Hello,

We make small robot parts and sell them through dealers to schools, laboratories and hobby builders. Our customers keep asking for a compact direct drive joint motor with its driver built in, for wheels, camera gimbals and light wrists. We expect to sell 3,000 a year. It sits at the cheaper end of our range, so cost matters a great deal.

It runs on 24 V. We need 0.18 N m continuously at up to 500 rpm, which holds 0.37 kg on a 50 mm lever, 0.45 N m for two seconds from standstill, and 1,800 rpm unloaded. It must turn endlessly both ways and know its angle at switch-on, in steps of a quarter degree or finer. The load's centre of mass stays within 15 mm of the output face. Users also push and pull on wheels, so allow 30 N along the axis.

Please stay within 48 mm across, 35 mm long and 130 g.

It must fit the parts we already sell:
- Wheels and arms: six M3 screws on a 16 mm circle, entering the motor by 3 mm at most, and a 7 mm centring hole.
- Brackets: four M3 screws on a 36 mm circle, standing 6 mm out of the bracket, and a 20 mm centring bore 2 mm deep. The brackets are aluminium and cover the whole rear face.
- Harnesses: 1.0 mm pitch SH plugs, eight-way for supply and CAN, three-way for serial set-up. They leave sideways, midway between two bracket screws.

It will be used indoors, at 0 to 40 °C, in household dust but no water. Dealers should be able to change the electronics without scrapping the motor.

We have CNC lathes and mills, presses, a winding bench and an assembly room. Regular suppliers do castings, mouldings, sheet metal, grinding, heat treatment, coatings, magnets and circuit boards.

Regards

---

**What the joint has to carry**

The 0.37 kg load on its 50 mm lever needs 0.37 × 9.81 × 0.05 = 0.18 N m, so holding it is the continuous rating. At 500 rpm that is 0.18 × 52.4 = 9.4 W of output.

With the axis level, the load weighs 3.6 N up to 15 mm ahead of the output face. The 30 N push or pull along the axis is the larger bearing load.

The rear face is covered by the bracket, so the cables leave through the side of the fixed housing and no wire crosses the moving joint.

**Filling 42 mm**

The bracket holes set the diameter. An M3 thread on a 36 mm circle reaches 19.5 mm from the axis, and 1.5 mm of wall outside it gives 42 mm. I stop there to save mass.

| Choice | Taken | Alternative | Why it loses |
|---|---|---|---|
| Motor | Rotor outside, gap radius 17.65 mm, 10.7 mm stack | Rotor inside, at the full 48 mm | A 1.5 mm wall and 10 mm of yoke and teeth leave a 12.5 mm gap radius. Torque follows radius² × length, so the stack doubles and the motor grows to about 43 mm |
| Bearings | Two small ones inside the stator | One thin ring, 4 mm wide, between rotor and housing | A single row lets the rotor tilt by its own play, with only 0.3 mm of air to the magnets, and a ring this large costs more than two small bearings |
| Angle sensing | Magnet on the axis, facing a chip | Hollow shaft with a ring sensor | Nothing has to pass through the axis, and the bearings and tube would have to grow |
| Winding to board | Keyed five-way plug | Soldered leads | The board could not be changed without unsoldering inside the housing |

From the output end come the rotor cap, the stator inside its magnets, the board and the cover. The total is 32.2 mm.

**Torque, speed and heat**

Twelve teeth face 14 poles across 0.3 mm of air. Each tooth carries 52 turns of 0.30 mm wire. Four coils in series make a phase of 1.65 ohms, giving about 0.154 N m per ampere rms.

The hot peak sets the stack and the wire. A 10 mm stack with 58 turns of 0.265 mm wire would give only about 0.43 N m at 100 °C on the 3 A that the supply plug allows.

- **Continuous:** 0.18 / 0.154 = 1.2 A. Copper loss is 3 × 1.2² × 1.65 = 7 W cold, about 8 W warm. It leaves through the tube, base and cover into the bracket.
- **Peak:** I estimate 3.0 A, still to be tested. That is 3 × 3.0² × 1.65 = 45 W, or 2 A from the supply with some 4 W for bridge and board. At 100 °C the phase has 1.65 × 1.31 = 2.16 ohms, and the supply gives (3 × 3.0² × 2.16 + 4) / 24 = 2.6 A. Warm magnets need more current: the 3.2 A allowed makes up for 6% and draws 2.9 A. The 13.7 g of copper stores 5.3 J/K, so from room temperature the winding reaches its 100 °C limit in about eight seconds. Held still, one phase can carry the crest current, heat twice as fast and get there in about half that time.
- **Speed:** on sine waves the 24 V supply carries it to about 1,780 rpm. The last 20 rpm needs overmodulation.

The bridge chip is rated 8 A peak; the motor's peak current, allowed up to 3.2 A rms, has a crest of 4.5 A. A thermistor sits between coils of two phases, and the controller also sums each phase's own heating.

The steel sleeve that closes the magnets' flux is 1.3 mm thick, all that 42 mm leaves. It works close to saturation.

**Bearings that the clamp cannot crush**

Two 5 × 11 × 4 mm bearings stand 9.2 mm apart. The front one takes 3.6 × (22.5 + 9.2) / 9.2 = 12 N from the load, small against its static rating of about 280 N.

A collar screws into the shaft with 0.3 N m, about 0.3 / (0.2 × 0.003) = 500 N. That force runs through both inner rings, a 5.2 mm spacer and the cap to the shaft's head, and passes no ball.

The front outer ring is pressed and bonded against a shoulder and locates the rotor. The rear one slides on a wave washer, which alone sets the preload at 8 N. An inward push reaches the shoulder. An outward pull above 8 N relies on the front ring's bond.

**Torque path past the shaft**

The load screws into the cap. Teeth on the cap's spigot space the magnets and take their torque, so the shaft carries no drive torque. The output threads are blind: 3.5 mm of thread in a 5 mm hub, so neither screw nor chip reaches the stator.

**Board, plugs and supply**

The 1 mm board has 3.2 mm below it and 2 mm above. The sockets hang under it, in a window open toward the cover, so the board drops in with them fitted. The encoder chip hangs at its centre, 1 mm from the sensing magnet. The bridge chip faces the cover through a soft pad.

The winding plug passes an 11 × 3 mm sleeved slot in the base floor and enters its socket from above.

Of the eight supply contacts, three carry plus, three ground and two CAN. At 1 A each they allow 3 A, so the controller limits the supply to 3 A. A 3.5 A fuse stands behind them. From 27 V on, the controller shorts the phases so that the winding takes the braking energy.

**How each piece is made**

At 3,000 a year a cast housing would still need its seats, faces and threads machined, so the housings come from bar. Only the laminations, at 90,000 a year, earn a progressive die.

| Piece | Material | Process |
|---|---|---|
| Base, cover, rotor cap | Aluminium 6061-T6 | Turned, milled or drilled, black anodised; both bearing seats in one chucking |
| Rotor sleeve | Mild steel S235 | Turned from tube, coated with the bore masked |
| Shaft | Stainless steel 420 | Turned, tapped, hardened, seat and journal ground |
| Collar | Brass C360 | Turned, threaded, slot milled |
| Bearing spacer | Stainless steel 303 | Turned, faced to length |
| Laminations, 30 | Electrical steel M270-35A | Stamped, phosphated, bonded |
| Driver board | FR4 | Etched, placed, reflowed |
| Thermal pad | Silicone, filled | Die-cut |

Magnets, bearings, wave washer, plugs, sockets, chips and screws are bought.

**Assembly and repair**

1. Bond, insulate and wind the core. Separately, join cap, shaft, sleeve and magnets.
2. Press the front bearing into the base, then bond on the core with its plug leading through the slot.
3. Bring the rotor in on a guide, against the magnets' pull.
4. Add spacer, washer, rear bearing, collar and sensing magnet.
5. Fit the board, winding plug, pad and cover.

To change the electronics, a dealer removes three cover screws, the plug and two board screws. The encoder is then calibrated again.

**Check against the brief**

- **Size:** met, 42 of 48 mm across and 32.2 of 35 mm over shaft head and centring ring.
- **Mass:** not yet shown. The design value of 126 g counts the drawn pieces. Leads, glue and the board's small parts must fit in the 4 g left; add them up before release and weigh the first build.
- **0.18 N m at 500 rpm:** current and voltage suffice (0.8 A of 3 A, and about 8 V of the 13.9 V crest a phase can get); temperature, above all when holding still, to be tested on a bracket.
- **0.45 N m for two seconds:** the supply isn't shown to suffice. With winding and magnets warm it gives 2.9 A of the 3 A allowed, on an estimated current; measure that, and change stack or wire if it is higher. Heat is to be tested, since at standstill one phase reaches its limit in about four seconds from room temperature and three from 40 °C. Two seconds at 3.2 A add 2 × 3.2² × 2.0 × 2 / (5.3 / 3) = 46 K to that phase, so it may start at about 54 °C at most. Whether continuous load leaves it that cool is to be tested too; if not, it needs a better heat path or more copper.
- **1,800 rpm:** only with overmodulation; to be tested.
- **Angle:** met at switch-on, as the chip reads the output's own magnet absolutely within a turn, and in resolution, with 14-bit words of 0.022°. Noise is estimated at 0.12°, to be tested.
- **Endless turning:** met, as no wire or stop limits the rotor.
- **30 N along the axis:** push met, as with the preload it puts 38 N on the front bearing, far below its rating; pull to be tested on the bonded ring, warm.
- **Wheels, brackets and harnesses:** threads and sockets met. Bracket screws pass 2 mm of cover and enter 4 mm of thread. The 7 mm head and 20 mm ring are drawn without play in their holes; their fits must be set before release.
- **Indoors, 0 to 40 °C, with dust:** to be tested. The bearings are shielded, but the running gap and window are open.
- **Changing the electronics:** met.
- **Cost:** not costed; the price at 3,000 a year has to be worked out before release.

The weakest point is the supply plug, whose contacts run close to their full rating during a hot peak. There is no brake: the rotor coasts when power is cut.

design.py (build123d, millimetres) builds the pieces and their assembly, and ends with product, the parts list, where each made piece names the folder of its shop programs. Its other words: bodies: what moves as one, the first standing still; joins: how the copies of a body hold; joints: a tree, each at 0 in the pose drawn; flexible: thin and springy; cables: drawn only; order: each copy with the way it comes from, and how far; show: about six seconds of the product at work; stands: false if it is held, hung or bolted down; mounted: what a wall, door or bench holds; in_place: wound, tied or threaded where it sits; yearly: how many are made in a year; spec: the ratings, loads, sizes and flows of such a product; drives: what moves each axis; tools: tool points with their payload.

FILE: design.py
"""Direct drive joint motor: 24 V outer-rotor servo, 12 teeth and 14 poles, with its driver built in.

It is drawn with the shaft's head down, the rear cover up and the socket window toward -y; in use it is bolted on by its rear face.
"""
import math

from build123d import *


# Outside, from the output end to the rear
BODY_D = 42
HEAD_D, HEAD_H = 7, 1  # the shaft's head centres the load
CAP_H, CAP_CHAMFER = 4, 3
SLEEVE_H = 13.9
SEAM = 0.4  # running gap between sleeve and base
BASE_H = 9.4
COVER_T, COVER_CHAMFER = 2, 0.5
RING_D, RING_BORE, RING_H, RING_CHAMFER = 20, 16, 1.5, 0.2  # the ring centres the motor in its host
EDGE = 0.1  # broken edge at a seam
LEAD_IN = 0.3
GLUE = 0.04  # play on the diameter of a bonded seat

# Threads and hole patterns
M2, M2_PITCH, M2_CLEAR = 2, 0.4, 2.2
M3, M3_PITCH, M3_CLEAR = 3, 0.5, 3.2
MOUTH = 0.15  # chamfer at a hole's mouth
DRILL_POINT, FLAT_POINT = 140, 180
OUTPUT_PCD, OUTPUT_COUNT = 16, 6  # output face: 6 x M3, which the load's screws enter by 3 at most
OUTPUT_THREAD, OUTPUT_DRILL = 3.5, 4.25  # blind, so that no screw or chip reaches the stator
MOUNT_PCD, MOUNT_COUNT, MOUNT_ANGLE = 36, 4, 45  # rear face: 4 x M3
MOUNT_THREAD, MOUNT_DRILL = 5.5, 6.4
COVER_PCD, COVER_COUNT, COVER_ANGLE, COUNTERSINK_D = 32.5, 3, 90, 4.8
COVER_THREAD, COVER_DRILL = 4.3, 5
SCREW_L, SCREW_HEAD_D, SCREW_RIM = 5, 3.6, 0.1  # ISO 14581 M2, its length
LOBE_OUT_D, LOBE_IN_D, LOBE_DEPTH = 1.75, 1.3, 0.6  # ISO 10664 recess 6

# Window and the room for the board; depths run down from the base's rear face
WINDOW_W, SILL_BEVEL = 17.2, 1.5
FLOOR_DEPTH, BOARD_DEPTH = 6.2, 3
FLOOR_T, RECESS_D = 1.8, 39  # the recess under the floor clears the end turns
POCKET_D, LEDGE_D, POCKET_CORNER = 39, 37, 1.6
MOUNT_LUG_R, COVER_LUG_R, BOARD_LUG_R = 3, 2.3, 2.3
PILOT_D, PILOT_BORE, PILOT_H, PILOT_PLAY = 28.5, 26.5, 1, 0.06  # the cover centres on three lugs
BOARD_PCD, BOARD_THREAD, BOARD_DRILL = 33.2, 3.6, 4.2
BOARD_SCREW_L, PAN_D, PAN_H = 4, 4, 1.6  # ISO 7045 M2

# Bearings, shaft and encoder: the collar clamps both inner rings and their spacer against the cap, so its force passes no ball;
# the front outer ring locates the rotor, and the rear one slides on a wave washer, which alone gives the preload
BEARING_BORE, BEARING_D, BEARING_W, BEARING_EDGE = 5, 11, 4, 0.15  # MR115ZZ
INNER_RING_D, OUTER_RING_BORE, SHIELD_SET, SHIELD_GAP = 6.8, 9.6, 0.15, 0.04
BEARING_SPAN = 9.2  # centre to centre
BEARING_PRESS, BEARING_SLIDE = 0.01, 0.02  # front seat M7 with retaining compound, rear seat G7 and greased
SPACER_D, SPACER_BORE = 6.7, 5.1
WAVE_D, WAVE_BORE, WAVE_T, WAVES = 10.8, 8, 0.12, 3  # 27 N/mm
WAVE_FREE, WAVE_GAP = 0.8, 0.5  # 8 N as fitted, and 6.5 to 9.5 N with 0.05 of scatter and heat
TUBE_D, TUBE_FLAT, TUBE_SHOULDER_D = 15, 7, 17  # the flat clocks the core and takes its torque
JOURNAL_D = BEARING_BORE - 0.02  # bonded in the inner rings
CAP_BORE, SHAFT_PRESS, HEAD_CHAMFER = 5.2, 0.02, 0.1  # ground seat in a reamed hole; it carries no drive torque
SEAT_SHORT, SHAFT_SHORT = 0.2, 0.5  # room before the front bearing, and for the collar to seat on the rear one
SHAFT_THREAD, SHAFT_DRILL = 5.8, 6.8
COLLAR_D, COLLAR_H, COLLAR_SLOT_W, COLLAR_SLOT_H = 8.5, 4, 1.6, 1
STUD_L, RELIEF_D, RELIEF_W = 5, 2.3, 1.3
SENSE_D, SENSE_H = 6, 2.5  # magnetised across its diameter

# Stator: four coils in series make a phase of 1.65 ohms, which gives 0.154 N m an ampere (rms);
# on 24 V it runs to 1,780 rpm on sine waves, and to 1,800 with overmodulation
TURNS, COPPER_D = 52, 0.3
CORE_D, STACK_H, TEETH = 35, 10.72, 12  # 30 sheets with their coats
SHEET_T, SHEET_COAT = 0.35, 0.0035  # phosphate on each face insulates the sheets from each other
TOOTH_W, TOOTH_ROOT, TOOTH_NECK = 2.8, 9.4, 16.2  # along the tooth from the axis
SLOT_MOUTH, SHOE_TIP, SLOT_CORNER = 1.8, 0.7, 0.3
EPOXY_T, EPOXY_BORE = 0.15, 17.4
COIL_FROM, COIL_TO, COIL_THIN, COIL_THICK = 10, 15.8, 0.7, 1.7
BEAD_D, BEAD_L, BEAD_ANGLE = 1.2, 2.5, 120  # the thermistor lies in a slot between phases V and W

# Winding's leads: their plug passes a slot in the floor, and the board goes in beside them
WIRE_D, LEAD_D, SENSOR_WIRE_D = 0.33, 1.1, 0.6  # enamelled wire; AWG 24 and AWG 28 in PTFE
LEAD_X, LEAD_Y, LEAD_FOOT, LEAD_BEND = -2.5, 11.8, 1, 3.3  # the leads are laced and varnished onto the end turns
LEAD_SLOT_L, LEAD_SLOT_W, BAY_CORNER = 11, 3, 1
BUSH_WALL, BUSH_L, BUSH_BELOW, BUSH_PRESS = 0.4, 3, 0.2, 0.1  # soft sleeving, pressed flat, lines the slot
PLUG_PINS, PLUG_PITCH, PLUG_W, PLUG_L, PLUG_H, PLUG_KEY = 5, 1.7, 9.2, 4.6, 1.5, 0.8  # Hirose DF65
HEADER_W, HEADER_L, HEADER_H, HEADER_LIP, HEADER_GRIP = 10.6, 5.8, 1.8, 0.5, 0.04  # its socket, which it enters from above

# Rotor
POLES, AIR_GAP, MAGNET_W, MAGNET_GLUE = 14, 0.3, 6.6, 0.05
SLEEVE_BORE = 39.4  # bonded on the cap's spigot
SPIGOT_H, SPIGOT_BORE, COMB_H = 2, 36.6, 1.2  # teeth on the spigot space the magnets and take their torque
WEB_T, HUB_D, HUB_T, HUB_CHAMFER = 1.8, 22, 5, 1.5  # the chamfer clears the end turns
BOSS_H = 0.5  # cap and collar each bear on an inner ring only

# Board and the parts on it that meet other pieces
BOARD_T, BOARD_FRONT, TONGUE_W = 1, 19.3, 17
BOARD_PLAY, NOTCH_PLAY, BOARD_CORNER = 0.1, 0.3, 0.5
SOCKET_PITCH, SOCKET_DEPTH, SOCKET_H, SOCKET_FRONT = 1, 4.25, 2.9, 18.8  # JST SH, side entry
SOCKET_SIDE, SOCKET_WALL, SOCKET_CAVITY, SOCKET_STEP, SOCKET_STEP_H, SOCKET_ARCH = 0.75, 0.5, 3.2, 0.25, 1.5, 0.2
ANCHOR_L, ANCHOR_H = 1.2, 0.6  # soldered tab at each side
CONTACT_W, CONTACT_H, CONTACT_L, TAIL_L = 0.2, 0.5, 2, 0.7
POWER_PINS, POWER_X, SERIAL_PINS, SERIAL_X = 8, -3, 3, 5.5  # the pair is centred, so that its anchor lands stay on the tongue
CHIP_H, ENCODER_W = 1, 3
BRIDGE_W, BRIDGE_L, BRIDGE_AT = 5, 7, (7.2, 4.7)
PAD_W, PAD_L, PAD_T, PAD_GAP, PAD_CORNER = 6, 8, 2, 1.6, 1.5  # squeezed by a fifth
NEST_PLAY = 0.15  # round the pad in its nest in the cover

Z_CAP = HEAD_H
Z_SLEEVE = Z_CAP + CAP_H
Z_COVER = Z_SLEEVE + SLEEVE_H + SEAM + BASE_H
Z_BOARD = Z_COVER - BOARD_DEPTH
Z_CORE = Z_SLEEVE + SPIGOT_H
Z_FRONT_BEARING = Z_CAP + HUB_T + BOSS_H
Z_REAR_BEARING = Z_FRONT_BEARING + BEARING_SPAN
Z_COLLAR = Z_REAR_BEARING + BEARING_W
Z_FOOT = Z_CORE + STACK_H + LEAD_FOOT
Z_BUSH = Z_COVER - FLOOR_DEPTH - FLOOR_T - BUSH_BELOW
Z_PLUG = Z_BOARD + BOARD_T + HEADER_H - PLUG_H
Z_PAD = Z_BOARD + BOARD_T + CHIP_H
Z_SCREW = Z_COVER + COVER_T - (COUNTERSINK_D - SCREW_HEAD_D) / 2 + SCREW_RIM

# Sizes that follow
R = BODY_D / 2
SHEET_PITCH = SHEET_T + 2 * SHEET_COAT
SHEETS = round(STACK_H / SHEET_PITCH)
TOOTH_PITCH = 360 / TEETH
TUBE_DEPTH = Z_COVER - Z_FRONT_BEARING
CORE_DEPTH = Z_COVER - Z_CORE - STACK_H
FRONT_SEAT_D, REAR_SEAT_D = BEARING_D - BEARING_PRESS, BEARING_D + BEARING_SLIDE
SPACER_L = BEARING_SPAN - BEARING_W
SHAFT_L = Z_COLLAR - SHAFT_SHORT
SHAFT_SEAT_END = Z_FRONT_BEARING - SEAT_SHORT
SPIGOT_D = SLEEVE_BORE - GLUE
NEST_DEPTH = Z_PAD + PAD_GAP - Z_COVER
HEADER_AT = (LEAD_X, LEAD_Y - LEAD_BEND)
PLUG_AT = (LEAD_X, LEAD_Y - LEAD_BEND - HEADER_LIP)
ON_FACE = (Align.CENTER, Align.CENTER, Align.MIN)
UNDER_FACE = (Align.CENTER, Align.CENTER, Align.MAX)


def polar(radius, angle):
    return radius * math.cos(math.radians(angle)), radius * math.sin(math.radians(angle))


def hole_circle(pcd, count, angle=0):
    return [polar(pcd / 2, angle + 360 * k / count) for k in range(count)]


def on_tooth(along, across):
    """A point of the tooth beside the slot that lies on +x."""
    return tuple(Vector(along, -across).rotate(Axis.Z, TOOTH_PITCH / 2))[:2]


OUTPUT_HOLES = hole_circle(OUTPUT_PCD, OUTPUT_COUNT)
MOUNT_HOLES = hole_circle(MOUNT_PCD, MOUNT_COUNT, MOUNT_ANGLE)
COVER_HOLES = hole_circle(COVER_PCD, COVER_COUNT, COVER_ANGLE)
BOARD_HOLES = hole_circle(BOARD_PCD, 2)
TALL_LUGS = [(at, MOUNT_LUG_R) for at in MOUNT_HOLES] + [(at, COVER_LUG_R) for at in COVER_HOLES]
ALL_LUGS = TALL_LUGS + [(at, BOARD_LUG_R) for at in BOARD_HOLES]
PLUG_WAYS = [((PLUG_PINS - 1) / 2 - k) * PLUG_PITCH for k in range(PLUG_PINS)]  # phases U, V and W, then the thermistor

# The bead is wedged where the gap between two coils is as wide as it is.
FLANK_IN = Vector(on_tooth(COIL_FROM, TOOTH_W / 2 + EPOXY_T + COIL_THIN))
FLANK_WAY = (Vector(on_tooth(COIL_TO, TOOTH_W / 2 + EPOXY_T + COIL_THICK)) - FLANK_IN).normalized()
BEAD_R = FLANK_IN.X + (BEAD_D / 2 - FLANK_IN.Y * FLANK_WAY.X) / FLANK_WAY.Y
BEAD_AT = polar(BEAD_R, BEAD_ANGLE)


def half_section(points):
    """A turned outline, given as (radius, z)."""
    with BuildSketch(Plane.XZ) as section:
        with BuildLine():
            Polyline(*points, close=True)
        make_face()
    return section.sketch


def tapped_hole(d, pitch, thread, drilled, angle=DRILL_POINT):
    """A blind tapped hole under z = 0: chamfered mouth, thread, and the tap drill with its point."""
    core = (d - pitch) / 2
    point = core / math.tan(math.radians(angle / 2))
    with BuildPart() as hole:
        revolve(half_section([(0, 0), (d / 2 + MOUTH, 0), (d / 2, -MOUTH), (d / 2, -thread), (core, -thread),
                              (core, -drilled), (0, -drilled - point)]), Axis.Z)
    return hole.part


def crossing(a, reach_a, b, reach_b):
    """The point at those distances from a and b, left of the way from a to b."""
    way, span = (b - a).normalized(), (b - a).length
    along = (span ** 2 + reach_a ** 2 - reach_b ** 2) / (2 * span)
    return a + way * along + way.rotate(Axis.Z, 90) * math.sqrt(reach_a ** 2 - along ** 2)


def pocket_outline(d, lugs, play=0, corner=POCKET_CORNER):
    """A round room whose wall bulges in round each screw lug, blended by the corner radius."""
    axis, wall = Vector(), d / 2 - corner
    lugs = sorted(((Vector(at), r + play + corner) for at, r in lugs), key=lambda lug: math.atan2(lug[0].Y, lug[0].X))
    stations = []  # where each blend begins and ends: its centre, and the way from there to the outline
    for (a, reach_a), (b, reach_b) in zip(lugs, lugs[1:] + lugs[:1]):
        leave, enter = crossing(axis, wall, a, reach_a), crossing(b, reach_b, axis, wall)
        if leave.cross(enter).Z > 0:
            stations += [(leave, a - leave), (leave, leave), (enter, enter), (enter, b - enter)]
        else:
            between = crossing(a, reach_a, b, reach_b)
            stations += [(between, a - between), (between, b - between)]
    points = [centre + way.normalized() * corner for centre, way in stations]
    with BuildSketch() as pocket:
        with BuildLine():
            for start, end, (_, way) in zip(points, points[1:] + points[:1], stations):
                TangentArc(start, end, tangent=way.rotate(Axis.Z, 90))
        make_face()
    return pocket.sketch


def make_base():
    """Fixed housing with the bearing tube; z = 0 is the face under the cover."""
    tube, front, rear, web = (TUBE_D - GLUE) / 2, FRONT_SEAT_D / 2, REAR_SEAT_D / 2, OUTER_RING_BORE / 2
    roof, pilot = -FLOOR_DEPTH - FLOOR_T, PILOT_D / 2
    front_stop, rear_stop = BEARING_W - TUBE_DEPTH, BEARING_SPAN - WAVE_GAP - TUBE_DEPTH
    with BuildPart() as base:
        revolve(half_section([
            (pilot + LEAD_IN, 0), (R - EDGE, 0), (R, -EDGE), (R, EDGE - BASE_H), (R - EDGE, -BASE_H),
            (RECESS_D / 2, -BASE_H), (RECESS_D / 2, roof), (TUBE_SHOULDER_D / 2, roof), (TUBE_SHOULDER_D / 2, -CORE_DEPTH),
            (tube, -CORE_DEPTH), (tube, LEAD_IN - TUBE_DEPTH), (tube - LEAD_IN, -TUBE_DEPTH),
            (front + LEAD_IN, -TUBE_DEPTH), (front, LEAD_IN - TUBE_DEPTH), (front, front_stop), (web, front_stop),
            (web, rear_stop), (rear, rear_stop), (rear, -FLOOR_DEPTH - LEAD_IN), (rear + LEAD_IN, -FLOOR_DEPTH),
            (pilot, -FLOOR_DEPTH), (pilot, -LEAD_IN)]), Axis.Z)
        extrude(pocket_outline(POCKET_D, TALL_LUGS), BOARD_DEPTH, dir=(0, 0, -1), mode=Mode.SUBTRACT)
        extrude(pocket_outline(LEDGE_D, ALL_LUGS), FLOOR_DEPTH, dir=(0, 0, -1), mode=Mode.SUBTRACT)
        with BuildSketch(Plane.YZ):  # window, with a bevelled sill
            with BuildLine():
                Polyline((-PILOT_D / 2, 0), (-R - 1, 0), (-R - 1, -FLOOR_DEPTH - SILL_BEVEL - 1), (SILL_BEVEL - R, -FLOOR_DEPTH),
                         (-PILOT_D / 2, -FLOOR_DEPTH), close=True)
            make_face()
        extrude(amount=WINDOW_W / 2, both=True, mode=Mode.SUBTRACT)
        with Locations((0, GLUE / 2 - TUBE_FLAT, -CORE_DEPTH)):
            Box(TUBE_D, TUBE_D, TUBE_DEPTH, align=(Align.CENTER, Align.MAX, Align.MAX), mode=Mode.SUBTRACT)
        with Locations(*MOUNT_HOLES):
            add(tapped_hole(M3, M3_PITCH, MOUNT_THREAD, MOUNT_DRILL), mode=Mode.SUBTRACT)
        with Locations(*COVER_HOLES):
            add(tapped_hole(M2, M2_PITCH, COVER_THREAD, COVER_DRILL), mode=Mode.SUBTRACT)
        with Locations(*[(x, y, -BOARD_DEPTH) for x, y in BOARD_HOLES]):
            add(tapped_hole(M2, M2_PITCH, BOARD_THREAD, BOARD_DRILL), mode=Mode.SUBTRACT)
        with BuildSketch(Plane.XY.offset(roof)), Locations((LEAD_X, LEAD_Y)):  # way for the winding's plug
            SlotOverall(LEAD_SLOT_L, LEAD_SLOT_W)
        extrude(amount=FLOOR_T, mode=Mode.SUBTRACT)
        chamfer(base.edges(Select.LAST).filter_by(Plane.XY), LEAD_IN)
    return base.part


def make_cover():
    """Rear cover and mounting face; z = 0 lies on the base."""
    pilot, top, c = (PILOT_D - PILOT_PLAY) / 2, COVER_T + RING_H, RING_CHAMFER
    with BuildPart() as cover:
        revolve(half_section([
            (0, 0), (PILOT_BORE / 2, 0), (PILOT_BORE / 2, -PILOT_H), (pilot - c, -PILOT_H), (pilot, c - PILOT_H), (pilot, 0),
            (R - EDGE, 0), (R, EDGE), (R, COVER_T - COVER_CHAMFER), (R - COVER_CHAMFER, COVER_T),
            (RING_D / 2, COVER_T), (RING_D / 2, top - c), (RING_D / 2 - c, top), (RING_BORE / 2 + c, top), (RING_BORE / 2, top - c),
            (RING_BORE / 2, COVER_T), (0, COVER_T)]), Axis.Z)
        with BuildSketch(), Locations(BRIDGE_AT):  # nest for the thermal pad
            RectangleRounded(PAD_L + 2 * NEST_PLAY, PAD_W + 2 * NEST_PLAY, PAD_CORNER + NEST_PLAY)
        extrude(amount=NEST_DEPTH, mode=Mode.SUBTRACT)
        with Locations(*[(x, y, COVER_T) for x, y in MOUNT_HOLES]):
            CounterSinkHole(M3_CLEAR / 2, M3_CLEAR / 2 + EDGE, counter_sink_angle=90)
        with Locations(*[(x, y, COVER_T) for x, y in COVER_HOLES]):
            CounterSinkHole(M2_CLEAR / 2, COUNTERSINK_D / 2, counter_sink_angle=90)
    return cover.part


def make_rotor_cap():
    """Output flange; z = 0 is the face that takes the load."""
    spigot, bore = SPIGOT_D / 2, CAP_BORE / 2
    seat, boss = CAP_H + SPIGOT_H, HUB_T + BOSS_H
    tip = seat + COMB_H
    with BuildPart() as cap:
        revolve(half_section([
            (bore + LEAD_IN, 0), (R - CAP_CHAMFER, 0), (R, CAP_CHAMFER), (R, CAP_H - EDGE), (R - EDGE, CAP_H), (spigot, CAP_H),
            (spigot, tip - LEAD_IN), (spigot - LEAD_IN, tip), (SPIGOT_BORE / 2, tip), (SPIGOT_BORE / 2, WEB_T), (HUB_D / 2, WEB_T),
            (HUB_D / 2, HUB_T - HUB_CHAMFER), (HUB_D / 2 - HUB_CHAMFER, HUB_T), (INNER_RING_D / 2, HUB_T), (INNER_RING_D / 2, boss),
            (bore, boss), (bore, LEAD_IN)]), Axis.Z)
        with BuildSketch(Plane.XY.offset(seat)):  # a bed for each magnet
            with PolarLocations((spigot + SPIGOT_BORE / 2) / 2, POLES):
                Rectangle(2 * SPIGOT_H, MAGNET_W + 2 * MAGNET_GLUE)
        extrude(amount=COMB_H, mode=Mode.SUBTRACT)
        with Locations(*OUTPUT_HOLES):
            add(tapped_hole(M3, M3_PITCH, OUTPUT_THREAD, OUTPUT_DRILL, FLAT_POINT), rotation=(180, 0, 0), mode=Mode.SUBTRACT)
    return cap.part


def make_rotor_sleeve():
    """Steel ring that closes the magnets' flux; z = 0 lies on the cap."""
    with BuildPart() as sleeve:
        Cylinder(R, SLEEVE_H, align=ON_FACE)
        chamfer(sleeve.edges().filter_by(GeomType.CIRCLE), EDGE)
        Hole(SLEEVE_BORE / 2)
        chamfer(sleeve.edges().filter_by(GeomType.CIRCLE).group_by(SortBy.RADIUS)[0], LEAD_IN)
    return sleeve.part


def make_shaft():
    """z = 0 is the face of the head."""
    head, seat, journal, c = HEAD_D / 2, (CAP_BORE + SHAFT_PRESS) / 2, JOURNAL_D / 2, HEAD_CHAMFER
    with BuildPart() as shaft:
        revolve(half_section([
            (0, 0), (head - c, 0), (head, c), (head, HEAD_H), (seat, HEAD_H), (seat, SHAFT_SEAT_END - LEAD_IN),
            (journal, SHAFT_SEAT_END), (journal, SHAFT_L - LEAD_IN), (journal - LEAD_IN, SHAFT_L), (0, SHAFT_L)]), Axis.Z)
        with Locations((0, 0, SHAFT_L)):
            add(tapped_hole(M3, M3_PITCH, SHAFT_THREAD, SHAFT_DRILL), mode=Mode.SUBTRACT)
    return shaft.part


def make_bearing_spacer():
    """Stands between the inner rings and takes the collar's force."""
    with BuildPart() as spacer:
        Cylinder(SPACER_D / 2, SPACER_L, align=ON_FACE)
        Hole(SPACER_BORE / 2)
        chamfer(spacer.edges().filter_by(GeomType.CIRCLE).group_by(SortBy.RADIUS)[0], MOUTH)
    return spacer.part


def make_wave_washer():
    """Drawn at its free height; z = 0 lies on the base's shoulder."""
    steps, rise = 12 * WAVES, (WAVE_FREE - WAVE_T) / 2
    rims = [Edge.make_spline([Vector(*polar(d / 2, 360 * k / steps), rise * (1 - math.cos(2 * math.pi * WAVES * k / steps)))
                              for k in range(steps)], periodic=True) for d in (WAVE_BORE, WAVE_D)]
    with BuildPart() as washer:
        add(Solid.extrude(Face.make_surface_from_curves(*rims), (0, 0, WAVE_T)))
    return washer.part


def make_collar():
    """Screws into the shaft with 0.3 N m, clamps the inner rings and holds the sensing magnet; z = 0 lies on the rear inner ring."""
    r, cup, floor = COLLAR_D / 2, (SENSE_D + GLUE) / 2, COLLAR_H - SENSE_H
    with BuildPart() as collar:
        revolve(half_section([
            (0, -STUD_L), (RELIEF_D / 2, -STUD_L), (M3 / 2, (M3 - RELIEF_D) / 2 - STUD_L), (M3 / 2, -RELIEF_W), (RELIEF_D / 2, -RELIEF_W),
            (RELIEF_D / 2, 0), (INNER_RING_D / 2, 0), (INNER_RING_D / 2, BOSS_H), (r - MOUTH, BOSS_H), (r, BOSS_H + MOUTH), (r, COLLAR_H),
            (cup + LEAD_IN, COLLAR_H), (cup, COLLAR_H - LEAD_IN), (cup, floor), (0, floor)]), Axis.Z)
        with Locations((0, 0, COLLAR_H)):  # slot for a flat driver, or a forked one once the magnet is in
            Box(COLLAR_D + 1, COLLAR_SLOT_W, COLLAR_SLOT_H, align=UNDER_FACE, mode=Mode.SUBTRACT)
    return collar.part


def slot_points():
    """The punch of the slot on +x, as (x, y, corner radius)."""
    upper = [(*on_tooth(TOOTH_ROOT, TOOTH_W / 2), SLOT_CORNER), (*on_tooth(TOOTH_NECK, TOOTH_W / 2), SLOT_CORNER),
             (CORE_D / 2 - SHOE_TIP, SLOT_MOUTH / 2, SLOT_CORNER), (CORE_D / 2 + 1, SLOT_MOUTH / 2, SLOT_CORNER)]
    return [(x, -y, r) for x, y, r in upper] + upper[::-1]


def slot_outline():
    with BuildSketch() as slot:
        with BuildLine():
            Polyline(*[(x, y) for x, y, _ in slot_points()], close=True)
        make_face()
        fillet(slot.vertices(), SLOT_CORNER)
    return slot.sketch


def core_outline():
    with BuildSketch() as bore:
        Circle(TUBE_D / 2)
        split(bisect_by=Plane((0, -TUBE_FLAT, 0), z_dir=(0, 1, 0)))
    slot = slot_outline()
    with BuildSketch() as core:
        Circle(CORE_D / 2)
        add(bore.sketch, mode=Mode.SUBTRACT)
        with PolarLocations(0, TEETH):
            add(slot, mode=Mode.SUBTRACT)
    return core.sketch


def make_lamination():
    """One sheet of the stator core, without its insulating coat."""
    with BuildPart() as lamination:
        extrude(core_outline(), SHEET_T, dir=(0, 0, 1))
    return lamination.part


def make_core_insulation():
    """Epoxy fused on both ends of the stack and in its slots; z = 0 is the stack's lower face."""
    lined, core = offset(slot_outline(), -EPOXY_T), core_outline()
    with BuildPart() as coat:
        with BuildSketch(Plane.XY.offset(-EPOXY_T)):
            Circle(CORE_D / 2 - EPOXY_T)
            Circle(EPOXY_BORE / 2, mode=Mode.SUBTRACT)
            with PolarLocations(0, TEETH):
                add(lined, mode=Mode.SUBTRACT)
        extrude(amount=STACK_H + 2 * EPOXY_T)
        extrude(core, STACK_H, dir=(0, 0, 1), mode=Mode.SUBTRACT)
    return coat.part


def make_coil():
    """The winding of the tooth on +x; z = 0 is the middle of the stack."""
    w, h = TOOTH_W + 2 * EPOXY_T, STACK_H + 2 * EPOXY_T
    with BuildPart() as coil:
        for along, build in ((COIL_FROM, COIL_THIN), (COIL_TO, COIL_THICK)):
            with BuildSketch(Plane.YZ.offset(along)):
                RectangleRounded(w + 2 * build, h + 2 * build, build + EPOXY_T)
        loft(ruled=True)
        Box(CORE_D, w, h, mode=Mode.SUBTRACT)
    return coil.part


def make_thermistor():
    with BuildPart() as bead:
        Cylinder(BEAD_D / 2, BEAD_L, align=UNDER_FACE)
        fillet(bead.edges().filter_by(GeomType.CIRCLE), BEAD_D / 4)
    return bead.part


def make_lead_sleeve():
    length, width = LEAD_SLOT_L + BUSH_PRESS, LEAD_SLOT_W + BUSH_PRESS
    with BuildPart() as sleeve:
        with BuildSketch():
            SlotOverall(length, width)
            SlotOverall(length - 2 * BUSH_WALL, width - 2 * BUSH_WALL, mode=Mode.SUBTRACT)
        extrude(amount=BUSH_L)
    return sleeve.part


def plug_outline(width):
    """Seen from above, with its leads leaving at y = 0; one notched corner keys it."""
    with BuildSketch() as outline:
        Rectangle(width, PLUG_L, align=(Align.CENTER, Align.MAX))
        with Locations((-PLUG_W / 2, -PLUG_L)):
            Rectangle(2 * PLUG_KEY, 2 * PLUG_KEY, mode=Mode.SUBTRACT)
    return outline.sketch


def make_winding_plug():
    with BuildPart() as plug:
        extrude(plug_outline(PLUG_W), PLUG_H, dir=(0, 0, 1))
        chamfer(plug.edges().group_by(Axis.Z)[0], LEAD_IN)
    return plug.part


def make_winding_socket():
    """Stands on z = 0, open upward; the leads leave at y = 0 toward +y."""
    from_rear, floor = (Align.CENTER, Align.MAX, Align.MIN), HEADER_H - PLUG_H
    with BuildPart() as socket:
        Box(HEADER_W, HEADER_L, HEADER_H, align=from_rear)
        with BuildSketch(Plane.XY.offset(floor)):
            with Locations((0, -HEADER_LIP)):
                add(plug_outline(PLUG_W - HEADER_GRIP))
            Rectangle((PLUG_PINS - 1) * PLUG_PITCH + LEAD_D + 2 * MOUTH, 2 * HEADER_LIP)
        extrude(amount=PLUG_H, mode=Mode.SUBTRACT)
        with Locations(*[(x, -HEADER_L) for x in PLUG_WAYS]):
            Box(2 * CONTACT_W, TAIL_L, floor, align=from_rear)
    return socket.part


def make_rotor_magnet():
    """The arc segment on +x."""
    with BuildPart() as magnet:
        with BuildSketch():
            Circle(SLEEVE_BORE / 2 - MAGNET_GLUE)
            Circle(CORE_D / 2 + AIR_GAP, mode=Mode.SUBTRACT)
            Rectangle(R, MAGNET_W, align=(Align.MIN, Align.CENTER), mode=Mode.INTERSECT)
        extrude(amount=STACK_H)
    return magnet.part


def make_sensing_magnet():
    with BuildPart() as magnet:
        Cylinder(SENSE_D / 2, SENSE_H, align=ON_FACE)
        chamfer(magnet.edges().filter_by(GeomType.CIRCLE), MOUTH)
    return magnet.part


def make_inner_ring():
    with BuildPart() as ring:
        Cylinder(INNER_RING_D / 2, BEARING_W, align=ON_FACE)
        Hole(BEARING_BORE / 2)
        chamfer(ring.edges().filter_by(GeomType.CIRCLE).group_by(SortBy.RADIUS)[0], BEARING_EDGE)
    return ring.part


def make_outer_ring():
    """Outer ring with its balls and shields."""
    with BuildPart() as ring:
        Cylinder(BEARING_D / 2, BEARING_W, align=ON_FACE)
        chamfer(ring.edges().filter_by(GeomType.CIRCLE), BEARING_EDGE)
        Hole(INNER_RING_D / 2 + SHIELD_GAP)
        with Locations((0, 0, 0), (0, 0, BEARING_W)):
            Cylinder(OUTER_RING_BORE / 2, 2 * SHIELD_SET, mode=Mode.SUBTRACT)
    return ring.part


def board_outline():
    """It centres in the base's pocket, and its tongue clocks it in the window; an open bay between two lugs clears the winding's leads."""
    disc = pocket_outline(POCKET_D - 2 * BOARD_PLAY, TALL_LUGS, NOTCH_PLAY)
    (left, left_y), (right, right_y) = MOUNT_HOLES[1], COVER_HOLES[0]
    side, floor = right + COVER_LUG_R + NOTCH_PLAY, left_y - MOUNT_LUG_R - NOTCH_PLAY
    with BuildSketch() as bay:
        Polygon((left, floor), (side, floor), (side, right_y), (right, right_y), (right, R), (left, R), align=None)
        fillet(bay.vertices().group_by(Axis.Y)[0].sort_by(Axis.X)[-1], BAY_CORNER)
    with BuildSketch() as outline:
        add(disc)
        add(bay.sketch, mode=Mode.SUBTRACT)
        with Locations((0, -BOARD_FRONT / 2)):
            RectangleRounded(TONGUE_W, BOARD_FRONT, BOARD_CORNER)
        split(bisect_by=Plane((0, -BOARD_FRONT, 0), z_dir=(0, 1, 0)))
    return outline.sketch


def make_driver_board():
    with BuildPart() as board:
        extrude(board_outline(), BOARD_T, dir=(0, 0, 1))
        with Locations(*BOARD_HOLES):
            Hole(M2_CLEAR / 2)
    return board.part


def socket_body(pins):
    """JST SH side-entry socket that hangs under z = 0, its mouth at y = 0 facing -y."""
    width = (pins + 2) * SOCKET_PITCH
    from_mouth = (Align.CENTER, Align.MIN, Align.MAX)
    with BuildPart() as socket:
        Box(width, SOCKET_DEPTH, SOCKET_H, align=from_mouth)
        with Locations((0, 0, -SOCKET_WALL)):
            Box(width - 2 * SOCKET_SIDE, SOCKET_CAVITY, SOCKET_H - 2 * SOCKET_WALL, align=from_mouth, mode=Mode.SUBTRACT)
        with GridLocations(width, 0, 2, 1):  # recesses for the anchor tabs
            Box(2 * SOCKET_STEP, SOCKET_STEP_H, SOCKET_STEP_H, align=from_mouth, mode=Mode.SUBTRACT)
        with Locations((0, SOCKET_STEP_H - ANCHOR_L, 0)), GridLocations(width - SOCKET_STEP, 0, 2, 1):
            Box(SOCKET_STEP, ANCHOR_L, ANCHOR_H, align=from_mouth)
        Box(width - 4 * SOCKET_SIDE, SOCKET_STEP_H, SOCKET_ARCH, align=from_mouth, mode=Mode.SUBTRACT)
        with Locations((0, SOCKET_CAVITY - CONTACT_L, (CONTACT_H - SOCKET_H) / 2)), GridLocations(SOCKET_PITCH, 0, pins, 1):
            Box(CONTACT_W, CONTACT_L, CONTACT_H, align=from_mouth)
        with Locations((0, SOCKET_DEPTH, 0)), GridLocations(SOCKET_PITCH, 0, pins, 1):
            Box(CONTACT_W, TAIL_L, CONTACT_H, align=from_mouth)
    return socket.part


def make_power_socket():
    return socket_body(POWER_PINS)


def make_serial_socket():
    return socket_body(SERIAL_PINS)


def make_encoder_chip():
    with BuildPart() as chip:
        Box(ENCODER_W, ENCODER_W, CHIP_H, align=UNDER_FACE)
    return chip.part


def make_bridge_chip():
    with BuildPart() as chip:
        Box(BRIDGE_L, BRIDGE_W, CHIP_H, align=ON_FACE)
    return chip.part


def make_thermal_pad():
    """Leads the bridge's heat into the cover."""
    with BuildPart() as pad:
        with BuildSketch():
            RectangleRounded(PAD_W, PAD_L, PAD_CORNER)
        extrude(amount=PAD_T)
    return pad.part


def make_cover_screw():
    """Six-lobe countersunk screw; z = 0 is the top of its head."""
    head, cone = SCREW_HEAD_D / 2, SCREW_RIM + (SCREW_HEAD_D - M2) / 2
    with BuildPart() as screw:
        revolve(half_section([(0, 0), (head, 0), (head, -SCREW_RIM), (M2 / 2, -cone), (M2 / 2, M2_PITCH / 2 - SCREW_L),
                              ((M2 - M2_PITCH) / 2, -SCREW_L), (0, -SCREW_L)]), Axis.Z)
        with BuildSketch():
            Circle(LOBE_OUT_D / 2)
            with PolarLocations(LOBE_OUT_D / 2 + EDGE, 6):
                Circle((LOBE_OUT_D - LOBE_IN_D) / 2 + EDGE, mode=Mode.SUBTRACT)
        extrude(amount=-LOBE_DEPTH, mode=Mode.SUBTRACT)
    return screw.part


def make_board_screw():
    """Pan head screw with a cross recess; z = 0 is the face under its head."""
    with BuildPart() as screw:
        Cylinder(PAN_D / 2, PAN_H, align=ON_FACE)
        fillet(screw.edges().sort_by(Axis.Z)[-1], PAN_H / 2)
        Cylinder(M2 / 2, BOARD_SCREW_L, align=UNDER_FACE)
        chamfer(screw.edges().sort_by(Axis.Z)[0], M2_PITCH / 2)
        with Locations((0, 0, PAN_H)), PolarLocations(0, 2, angular_range=180):
            Box(M2, M2_PITCH, PAN_H / 2, align=UNDER_FACE, mode=Mode.SUBTRACT)
    return screw.part

if __name__ == "__main__":
    base, cover = make_base(), make_cover()
    rotor_cap, rotor_sleeve, shaft, collar = make_rotor_cap(), make_rotor_sleeve(), make_shaft(), make_collar()
    lamination, core_insulation, coil, thermistor = make_lamination(), make_core_insulation(), make_coil(), make_thermistor()
    lead_sleeve, winding_plug, winding_socket = make_lead_sleeve(), make_winding_plug(), make_winding_socket()
    rotor_magnet, sensing_magnet = make_rotor_magnet(), make_sensing_magnet()
    inner_ring, outer_ring, bearing_spacer, wave_washer = make_inner_ring(), make_outer_ring(), make_bearing_spacer(), make_wave_washer()
    driver_board, power_socket, serial_socket = make_driver_board(), make_power_socket(), make_serial_socket()
    encoder_chip, bridge_chip, thermal_pad = make_encoder_chip(), make_bridge_chip(), make_thermal_pad()
    cover_screw, board_screw = make_cover_screw(), make_board_screw()
    assembly = Compound(children=[
        Location((0, 0, Z_COVER)) * base,  # Base-1
        Location((0, 0, Z_COVER)) * cover,  # Cover-1
        *[Location((x, y, Z_SCREW)) * cover_screw for x, y in COVER_HOLES],  # Cover screw
        *[Location((0, 0, Z_CORE + SHEET_COAT + k * SHEET_PITCH)) * lamination for k in range(SHEETS)],  # Lamination
        Location((0, 0, Z_CORE)) * core_insulation,  # Core insulation-1
        *[Location((0, 0, Z_CORE + STACK_H / 2), (0, 0, (k + 0.5) * TOOTH_PITCH)) * coil for k in range(TEETH)],  # Coil
        Location((*BEAD_AT, Z_CORE + STACK_H)) * thermistor,  # Thermistor-1
        Location((LEAD_X, LEAD_Y, Z_BUSH)) * lead_sleeve,  # Lead sleeve-1
        Location((*PLUG_AT, Z_PLUG)) * winding_plug,  # Winding plug-1
        *[Location((0, 0, z)) * outer_ring for z in (Z_FRONT_BEARING, Z_REAR_BEARING)],  # Bearing outer ring
        *[Location((0, 0, z)) * inner_ring for z in (Z_FRONT_BEARING, Z_REAR_BEARING)],  # Bearing inner ring
        Location((0, 0, Z_FRONT_BEARING + BEARING_W)) * bearing_spacer,  # Bearing spacer-1
        Location((0, 0, Z_REAR_BEARING - WAVE_GAP)) * wave_washer,  # Wave washer-1
        Location((0, 0, Z_CAP)) * rotor_cap,  # Rotor cap-1
        Location((0, 0, Z_SLEEVE)) * rotor_sleeve,  # Rotor sleeve-1
        Location((0, 0, 0)) * shaft,  # Shaft-1
        *[Location((0, 0, Z_CORE), (0, 0, k * 360 / POLES)) * rotor_magnet for k in range(0, POLES, 2)],  # North magnet
        *[Location((0, 0, Z_CORE), (0, 0, k * 360 / POLES)) * rotor_magnet for k in range(1, POLES, 2)],  # South magnet
        Location((0, 0, Z_COLLAR)) * collar,  # Collar-1
        Location((0, 0, Z_COLLAR + COLLAR_H - SENSE_H)) * sensing_magnet,  # Sensing magnet-1
        Location((0, 0, Z_BOARD)) * driver_board,  # Driver board-1
        Location((POWER_X, -SOCKET_FRONT, Z_BOARD)) * power_socket,  # Power socket-1
        Location((SERIAL_X, -SOCKET_FRONT, Z_BOARD)) * serial_socket,  # Serial socket-1
        Location((*HEADER_AT, Z_BOARD + BOARD_T)) * winding_socket,  # Winding socket-1
        Location((0, 0, Z_BOARD)) * encoder_chip,  # Encoder chip-1
        Location((*BRIDGE_AT, Z_BOARD + BOARD_T)) * bridge_chip,  # Bridge chip-1
        Location((*BRIDGE_AT, Z_PAD), (0, 0, 90)) * thermal_pad,  # Thermal pad-1
        *[Location((x, y, Z_BOARD + BOARD_T)) * board_screw for x, y in BOARD_HOLES],  # Board screw
    ])

UP, DOWN = [0, 0, 1], [0, 0, -1]
RATED_NM, PEAK_NM, TOP_RPM = 0.18, 0.45, 1800


def copies(name, count):
    return [f"{name}-{k + 1}" for k in range(count)]


def thread(male, d, pitch, start, end, at=(0, 0)):
    return {"male": male, "d": d, "pitch": pitch, "from": [*at, start], "to": [*at, end]}


def lead(d, finish, way, foot):
    """A lead from the winding up through the slot in the base's floor and the bay in the board, and over into its way of the plug."""
    x, level = LEAD_X + way, Z_PLUG + PLUG_H / 2
    rise = [*foot, (x, LEAD_Y, Z_COVER - FLOOR_DEPTH), (x, LEAD_Y, level - LEAD_BEND)]
    return {"d": d, "finish": finish, "through": [
        *[["stator", list(at), UP] for at in rise], *[["stator", [x, y, level], [0, -1, 0]] for y in (HEADER_AT[1], PLUG_AT[1])]]}


def over_turns(radius, angle, lift, sense=1):
    """A point of a winding wire that runs round the axis over the end turns."""
    build = COIL_THIN + (COIL_THICK - COIL_THIN) * (radius - COIL_FROM) / (COIL_TO - COIL_FROM)
    return ["stator", [*polar(radius, angle), Z_CORE + STACK_H + EPOXY_T + build + lift], [*polar(sense, angle + 90), 0]]


def link(first, last, radius):
    """Winding wire from one coil to another, anticlockwise over the end turns."""
    steps = 2 * ((last - first) % TEETH)
    through = [over_turns(radius, (first + 0.5 + k / 2) * TOOTH_PITCH, WIRE_D / 2 if k in (0, steps) else 1.5 * WIRE_D) for k in range(steps + 1)]
    return {"d": WIRE_D, "finish": "copper", "through": through}


def phase_start(coil, radius, way):
    """Winding wire from the first coil of a phase to the foot of its lead, where it is soldered."""
    start, end = (coil + 0.5) * TOOTH_PITCH, math.degrees(math.atan2(LEAD_Y, LEAD_X + way))
    sense = math.copysign(1, end - start)
    return {"d": WIRE_D, "finish": "copper", "through": [
        over_turns(radius, start, WIRE_D / 2, sense), over_turns(radius, (start + end) / 2, WIRE_D, sense),
        ["stator", [LEAD_X + way, LEAD_Y, Z_FOOT + WIRE_D], [*polar(sense, end + sense * 45 + 90), 0]]]}


LAMINATIONS, COILS = copies("Lamination", SHEETS), copies("Coil", TEETH)
MAGNETS = copies("North magnet", POLES // 2) + copies("South magnet", POLES // 2)
BOARD_PARTS = ["Power socket-1", "Serial socket-1", "Encoder chip-1", "Bridge chip-1", "Winding socket-1"]
BEAD_LEADS = [polar(BEAD_R + side * SENSOR_WIRE_D / 2, BEAD_ANGLE) for side in (-1, 1)]
BEAD_COILS = [COILS[round(BEAD_ANGLE / TOOTH_PITCH) + k] for k in (-1, 0)]
BLACK = "black anodised"
BEARING = "MR115ZZ shielded ball bearing 5x11x4"
ARC = "N42SH neodymium arc magnet R19.65 x R17.8 x 6.6 x 10.7"

product = {
    "name": "Direct drive joint motor",
    "yearly": 3000,
    "pieces": {
        "Base": {"folder": "base", "material": "aluminium 6061-T6", "finish": BLACK, "threads": [
            *[thread(False, M3, M3_PITCH, 0, -MOUNT_THREAD, at) for at in MOUNT_HOLES],
            *[thread(False, M2, M2_PITCH, 0, -COVER_THREAD, at) for at in COVER_HOLES],
            *[thread(False, M2, M2_PITCH, -BOARD_DEPTH, -BOARD_DEPTH - BOARD_THREAD, at) for at in BOARD_HOLES]]},
        "Cover": {"folder": "cover", "material": "aluminium 6061-T6", "finish": BLACK},
        "Rotor cap": {"folder": "rotor_cap", "material": "aluminium 6061-T6", "finish": BLACK,
                      "threads": [thread(False, M3, M3_PITCH, 0, OUTPUT_THREAD, at) for at in OUTPUT_HOLES]},
        "Rotor sleeve": {"folder": "rotor_sleeve", "material": "mild steel S235", "finish": "black paint"},
        "Shaft": {"folder": "shaft", "material": "stainless steel 420", "finish": "stainless steel",
                  "threads": [thread(False, M3, M3_PITCH, SHAFT_L, SHAFT_L - SHAFT_THREAD)]},
        "Collar": {"folder": "collar", "material": "brass C360", "finish": "brass",
                   "threads": [thread(True, M3, M3_PITCH, -RELIEF_W, -STUD_L)]},
        "Bearing spacer": {"folder": "bearing_spacer", "material": "stainless steel 303", "finish": "stainless steel"},
        "Lamination": {"folder": "lamination", "material": "electrical steel M270-35A", "finish": "steel"},  # fully processed, so it needs no anneal
        "Driver board": {"folder": "driver_board", "material": "FR4", "finish": "#9a9158 plastic"},  # its cut edge; the faces are black
        "Thermal pad": {"folder": "thermal_pad", "material": "silicone", "finish": "light blue rubber"},
        "Core insulation": {"bought": "epoxy insulating resin, class F, fused on the stack", "material": "resin", "finish": "#4f7a3a plastic", "grams": 0.63},
        "Coil": {"bought": f"enamelled copper winding wire {COPPER_D} mm, class H, {TURNS} turns", "material": "copper", "finish": "copper", "grams": 1.14},
        "Thermistor": {"bought": "NTC bead thermistor 10k B3950", "material": "glass", "finish": "black plastic", "grams": 0.02},
        "Lead sleeve": {"bought": f"silicone insulating sleeving 8.2x7.4, cut to {BUSH_L}", "material": "silicone", "finish": "black rubber", "grams": 0.04},
        "North magnet": {"bought": ARC + ", north inward", "material": "neodymium", "finish": "nickel", "grams": 0.99},
        "South magnet": {"bought": ARC + ", south inward", "material": "neodymium", "finish": "nickel", "grams": 0.99},
        "Sensing magnet": {"bought": "N35SH neodymium disc magnet 6 x 2.5, magnetised across its diameter", "material": "neodymium", "finish": "nickel", "grams": 0.53},
        "Bearing outer ring": {"bought": BEARING, "material": "bearing steel 100Cr6", "finish": "steel", "grams": 1.1},
        "Bearing inner ring": {"bought": BEARING, "material": "bearing steel 100Cr6", "finish": "steel", "grams": 0.45},
        "Wave washer": {"bought": f"bearing preload wave washer {WAVE_D} x {WAVE_BORE} x {WAVE_T}, {WAVES} waves, {WAVE_FREE} high when free",
                        "material": "spring steel", "finish": "blackened steel", "grams": 0.04, "flexible": True},
        "Winding socket": {"bought": "Hirose DF65-5P-1.7V socket, 5 contacts, 50 V 4 A each", "material": "PA6", "finish": "black plastic", "grams": 0.12},
        "Winding plug": {"bought": "Hirose DF65-5S-1.7C keyed crimp plug, 5 contacts, 50 V 4 A each", "material": "PA6", "finish": "white plastic", "grams": 0.1},
        "Power socket": {"bought": "JST SM08B-SRSS-TB socket, 8 contacts, 50 V 1 A each", "material": "PA6", "finish": "#d8d2a4 plastic", "grams": 0.15},
        "Serial socket": {"bought": "JST SM03B-SRSS-TB socket, 3 contacts", "material": "PA6", "finish": "#d8d2a4 plastic", "grams": 0.07},
        "Encoder chip": {"bought": "MA732 14-bit magnetic angle encoder chip, QFN 3x3", "material": "epoxy", "finish": "black plastic", "grams": 0.03},
        "Bridge chip": {"bought": "DRV8316R three-phase bridge chip, 35 V 8 A peak, QFN 5x7", "material": "epoxy", "finish": "black plastic", "grams": 0.1},
        "Cover screw": {"bought": "ISO 14581 six-lobe countersunk screw M2x5 with locking patch", "material": "stainless steel 304", "finish": "stainless steel", "grams": 0.14,
                        "threads": [thread(True, M2, M2_PITCH, -SCREW_RIM - (SCREW_HEAD_D - M2) / 2, -SCREW_L)]},
        "Board screw": {"bought": "ISO7045 M2x4"},  # driven with threadlocker
    },
    "bodies": {
        "stator": ["Base-1"],
        "rotor": ["Rotor cap-1", "Rotor sleeve-1", "Shaft-1", *MAGNETS, *copies("Bearing inner ring", 2), "Bearing spacer-1",
                  "Collar-1", "Sensing magnet-1"],
    },
    "joins": [
        *[[a, b, "glue"] for a, b in zip(LAMINATIONS, LAMINATIONS[1:])],  # each takes a film of epoxy as it is stacked on a mandrel; cured under a clamp
        *[[sheet, "Base-1", "glue"] for sheet in LAMINATIONS],
        ["Core insulation-1", LAMINATIONS[0], "glue"], ["Core insulation-1", LAMINATIONS[-1], "glue"],  # fused on
        *[[coil, "Core insulation-1", "glue"] for coil in COILS],  # wound on and varnished
        *[["Thermistor-1", coil, "glue"] for coil in BEAD_COILS],
        ["Lead sleeve-1", "Base-1", "press"],
        ["Winding plug-1", "Winding socket-1", "press"],  # friction lock; the cover keeps it from rising
        ["Bearing outer ring-1", "Base-1", "press"],  # with retaining compound, which holds it against a pull when the tube is warm
        *[[ring, "Shaft-1", "glue"] for ring in copies("Bearing inner ring", 2)],
        ["Shaft-1", "Rotor cap-1", "press"],
        ["Collar-1", "Shaft-1", "glue"],  # threadlocker
        ["Rotor sleeve-1", "Rotor cap-1", "glue"],
        *[[magnet, "Rotor sleeve-1", "glue"] for magnet in MAGNETS],
        ["Sensing magnet-1", "Collar-1", "glue"],
        *[[part, "Driver board-1", "solder"] for part in BOARD_PARTS],
    ],
    "joints": [{"name": "output", "type": "hinge", "on": "stator", "moves": "rotor", "at": [0, 0, Z_CAP], "axis": UP}],
    "drives": [{"joint": "output", "by": ["Coil-1", "North magnet-1"], "rated": RATED_NM, "peak": PEAK_NM, "speed": TOP_RPM * 360 / 60, "brake": False}],
    "tools": [{"on": "Rotor cap-1", "at": [0, 0, Z_CAP], "payload_kg": 0.37}],  # what rated torque holds on a 50 mm lever
    # Rails and wiring
    #   24 V from the host, through three 1 A contacts each for plus and ground and a 3.5 A fast fuse, to the bridge: 0.8 A at rated output;
    #     at peak torque from rest 2 A cold and 2.6 A with the winding at 100 C, or 2.9 A with warm magnets; the controller never takes more than 3 A
    #   surges: a flat clamp keeps the rail under 34 V (bridge 40 V, ceramic bulk capacitors 35 and 50 V); a reversed supply blows the fuse through it
    #   braking: the controller reads the rail in each PWM period, and from 27 V on returns no current but shorts the phases,
    #     so that the winding takes the energy (4 A rms from top speed); in one period at 40 kHz the rail's 33 uF rise to about 30 V
    #   3.3 V, 0.15 A: step-down converter on the board, for controller, encoder and CAN transceiver
    #   motor, 1.2 A rated and 3.2 A peak (rms, 4.5 A at the crest): DRV8316R bridge (8 A peak), by ways 1 to 3 of the winding plug and leads of 0.2 mm2
    #   encoder: on the board's axis, read by SPI; its angle filter stays at 370 Hz or above, since it commutates the motor
    #   coil thermistor: ways 4 and 5 of the plug, to an analogue input
    #     It touches V and W, of which one at least always carries current; the controller adds each phase's own I2t from the bridge's current sense
    #   CAN: two contacts of the power socket, with no terminator in the motor; set-up port: the serial socket
    #   The winding's 8 W at rated torque leave through tube, base and cover into the host; at peak torque it reaches its limit of 100 C in 8 s.
    #   There is no brake and no stop button: the host's stop cuts the 24 V, and the rotor coasts.
    "cables": [
        *[lead(LEAD_D, "black plastic", way, [(LEAD_X + way, LEAD_Y, Z_FOOT)]) for way in PLUG_WAYS[:3]],
        *[lead(SENSOR_WIRE_D, "white plastic", way, [(*at, Z_CORE + STACK_H), (*at, Z_FOOT)]) for way, at in zip(PLUG_WAYS[3:], BEAD_LEADS)],
        *[phase_start(coil, COIL_FROM + out, way) for coil, out, way in zip((1, 2, 4), (2, 3.2, 3.6), PLUG_WAYS)],
        *[link(k, k + 1, COIL_TO - 1) for k in range(0, TEETH, 2)],  # neighbours of one phase, wound against each other
        link(6, 0, COIL_FROM + 0.4), link(3, 9, COIL_FROM + 0.9), link(5, 11, COIL_FROM + 1.4),  # to the opposite pair of U, V and W
        link(7, 8, COIL_FROM + 3.2), link(8, 10, COIL_FROM + 2.2),  # star point
    ],
    "order": [
        {"group": "wound core", "steps": [
            {"put": [LAMINATIONS[0]]},
            *[{"put": [sheet], "from": UP, "travel": 5} for sheet in LAMINATIONS[1:]],
            {"put": ["Core insulation-1"], "in_place": "poured"},
            {"put": COILS, "in_place": "wound"},
            {"put": ["Thermistor-1"], "from": UP, "travel": 8}]},
        {"group": "bell", "steps": [
            {"put": ["Rotor cap-1"]},
            {"put": ["Shaft-1"], "from": DOWN, "travel": 22},
            {"put": ["Rotor sleeve-1"], "from": UP, "travel": 18},
            {"put": MAGNETS[:POLES // 2], "from": UP, "travel": 15},
            {"put": MAGNETS[POLES // 2:], "from": UP, "travel": 15}]},
        {"group": "driver", "steps": [
            {"put": ["Driver board-1"]},
            {"put": BOARD_PARTS[3:], "from": UP, "travel": 5},
            {"put": BOARD_PARTS[:3], "from": DOWN, "travel": 5}]},
        {"put": ["Base-1"]},
        {"put": ["Bearing outer ring-1", "Bearing inner ring-1"], "from": DOWN, "travel": 8},
        {"put": ["@wound core"], "from": DOWN, "travel": 16},  # its plug goes ahead through the slot, and is taken from above
        {"put": ["Lead sleeve-1"], "from": UP, "travel": 20},  # over the plug, while it stands up clear of the base
        {"put": ["@bell"], "from": DOWN, "travel": 20},  # on a guide, against the pull of its magnets
        {"put": ["Bearing spacer-1"], "from": UP, "travel": 20},
        {"put": ["Wave washer-1"], "from": UP, "travel": 16},
        {"put": ["Bearing outer ring-2", "Bearing inner ring-2"], "from": UP, "travel": 16},
        {"put": ["Collar-1"], "from": UP, "travel": 16},  # the rotor is held by its output holes
        {"put": ["Sensing magnet-1"], "from": UP, "travel": 10},
        {"put": ["@driver"], "from": UP, "travel": 10},
        {"put": copies("Board screw", 2), "from": UP, "travel": 10},
        {"put": ["Winding plug-1"], "from": UP, "travel": 4},
        {"put": ["Thermal pad-1"], "from": UP, "travel": 5},
        {"put": ["Cover-1"], "from": UP, "travel": 5},
        {"put": copies("Cover screw", COVER_COUNT), "from": UP, "travel": 10},
    ],
    "show": [
        {"move": {"output": 90}, "seconds": 1},
        {"move": {"output": -90}, "seconds": 1.5},
        {"move": {"output": 990}, "seconds": 2.5, "steady": True},
        {"move": {"output": 1080}, "seconds": 1},
    ],
    "stands": False,
    "mounted": ["Cover-1"],
    "spec": {
        "size": [BODY_D, BODY_D, Z_COVER + COVER_T + RING_H], "grams": 126, "volts": 24, "watts": 26,
        "mates": [["Rotor cap-1", f"PCD {OUTPUT_PCD}"], ["Cover-1", f"PCD {MOUNT_PCD}"]],
        "loads": [{"joint": "output", "newton_metres": PEAK_NM}],
    },
}
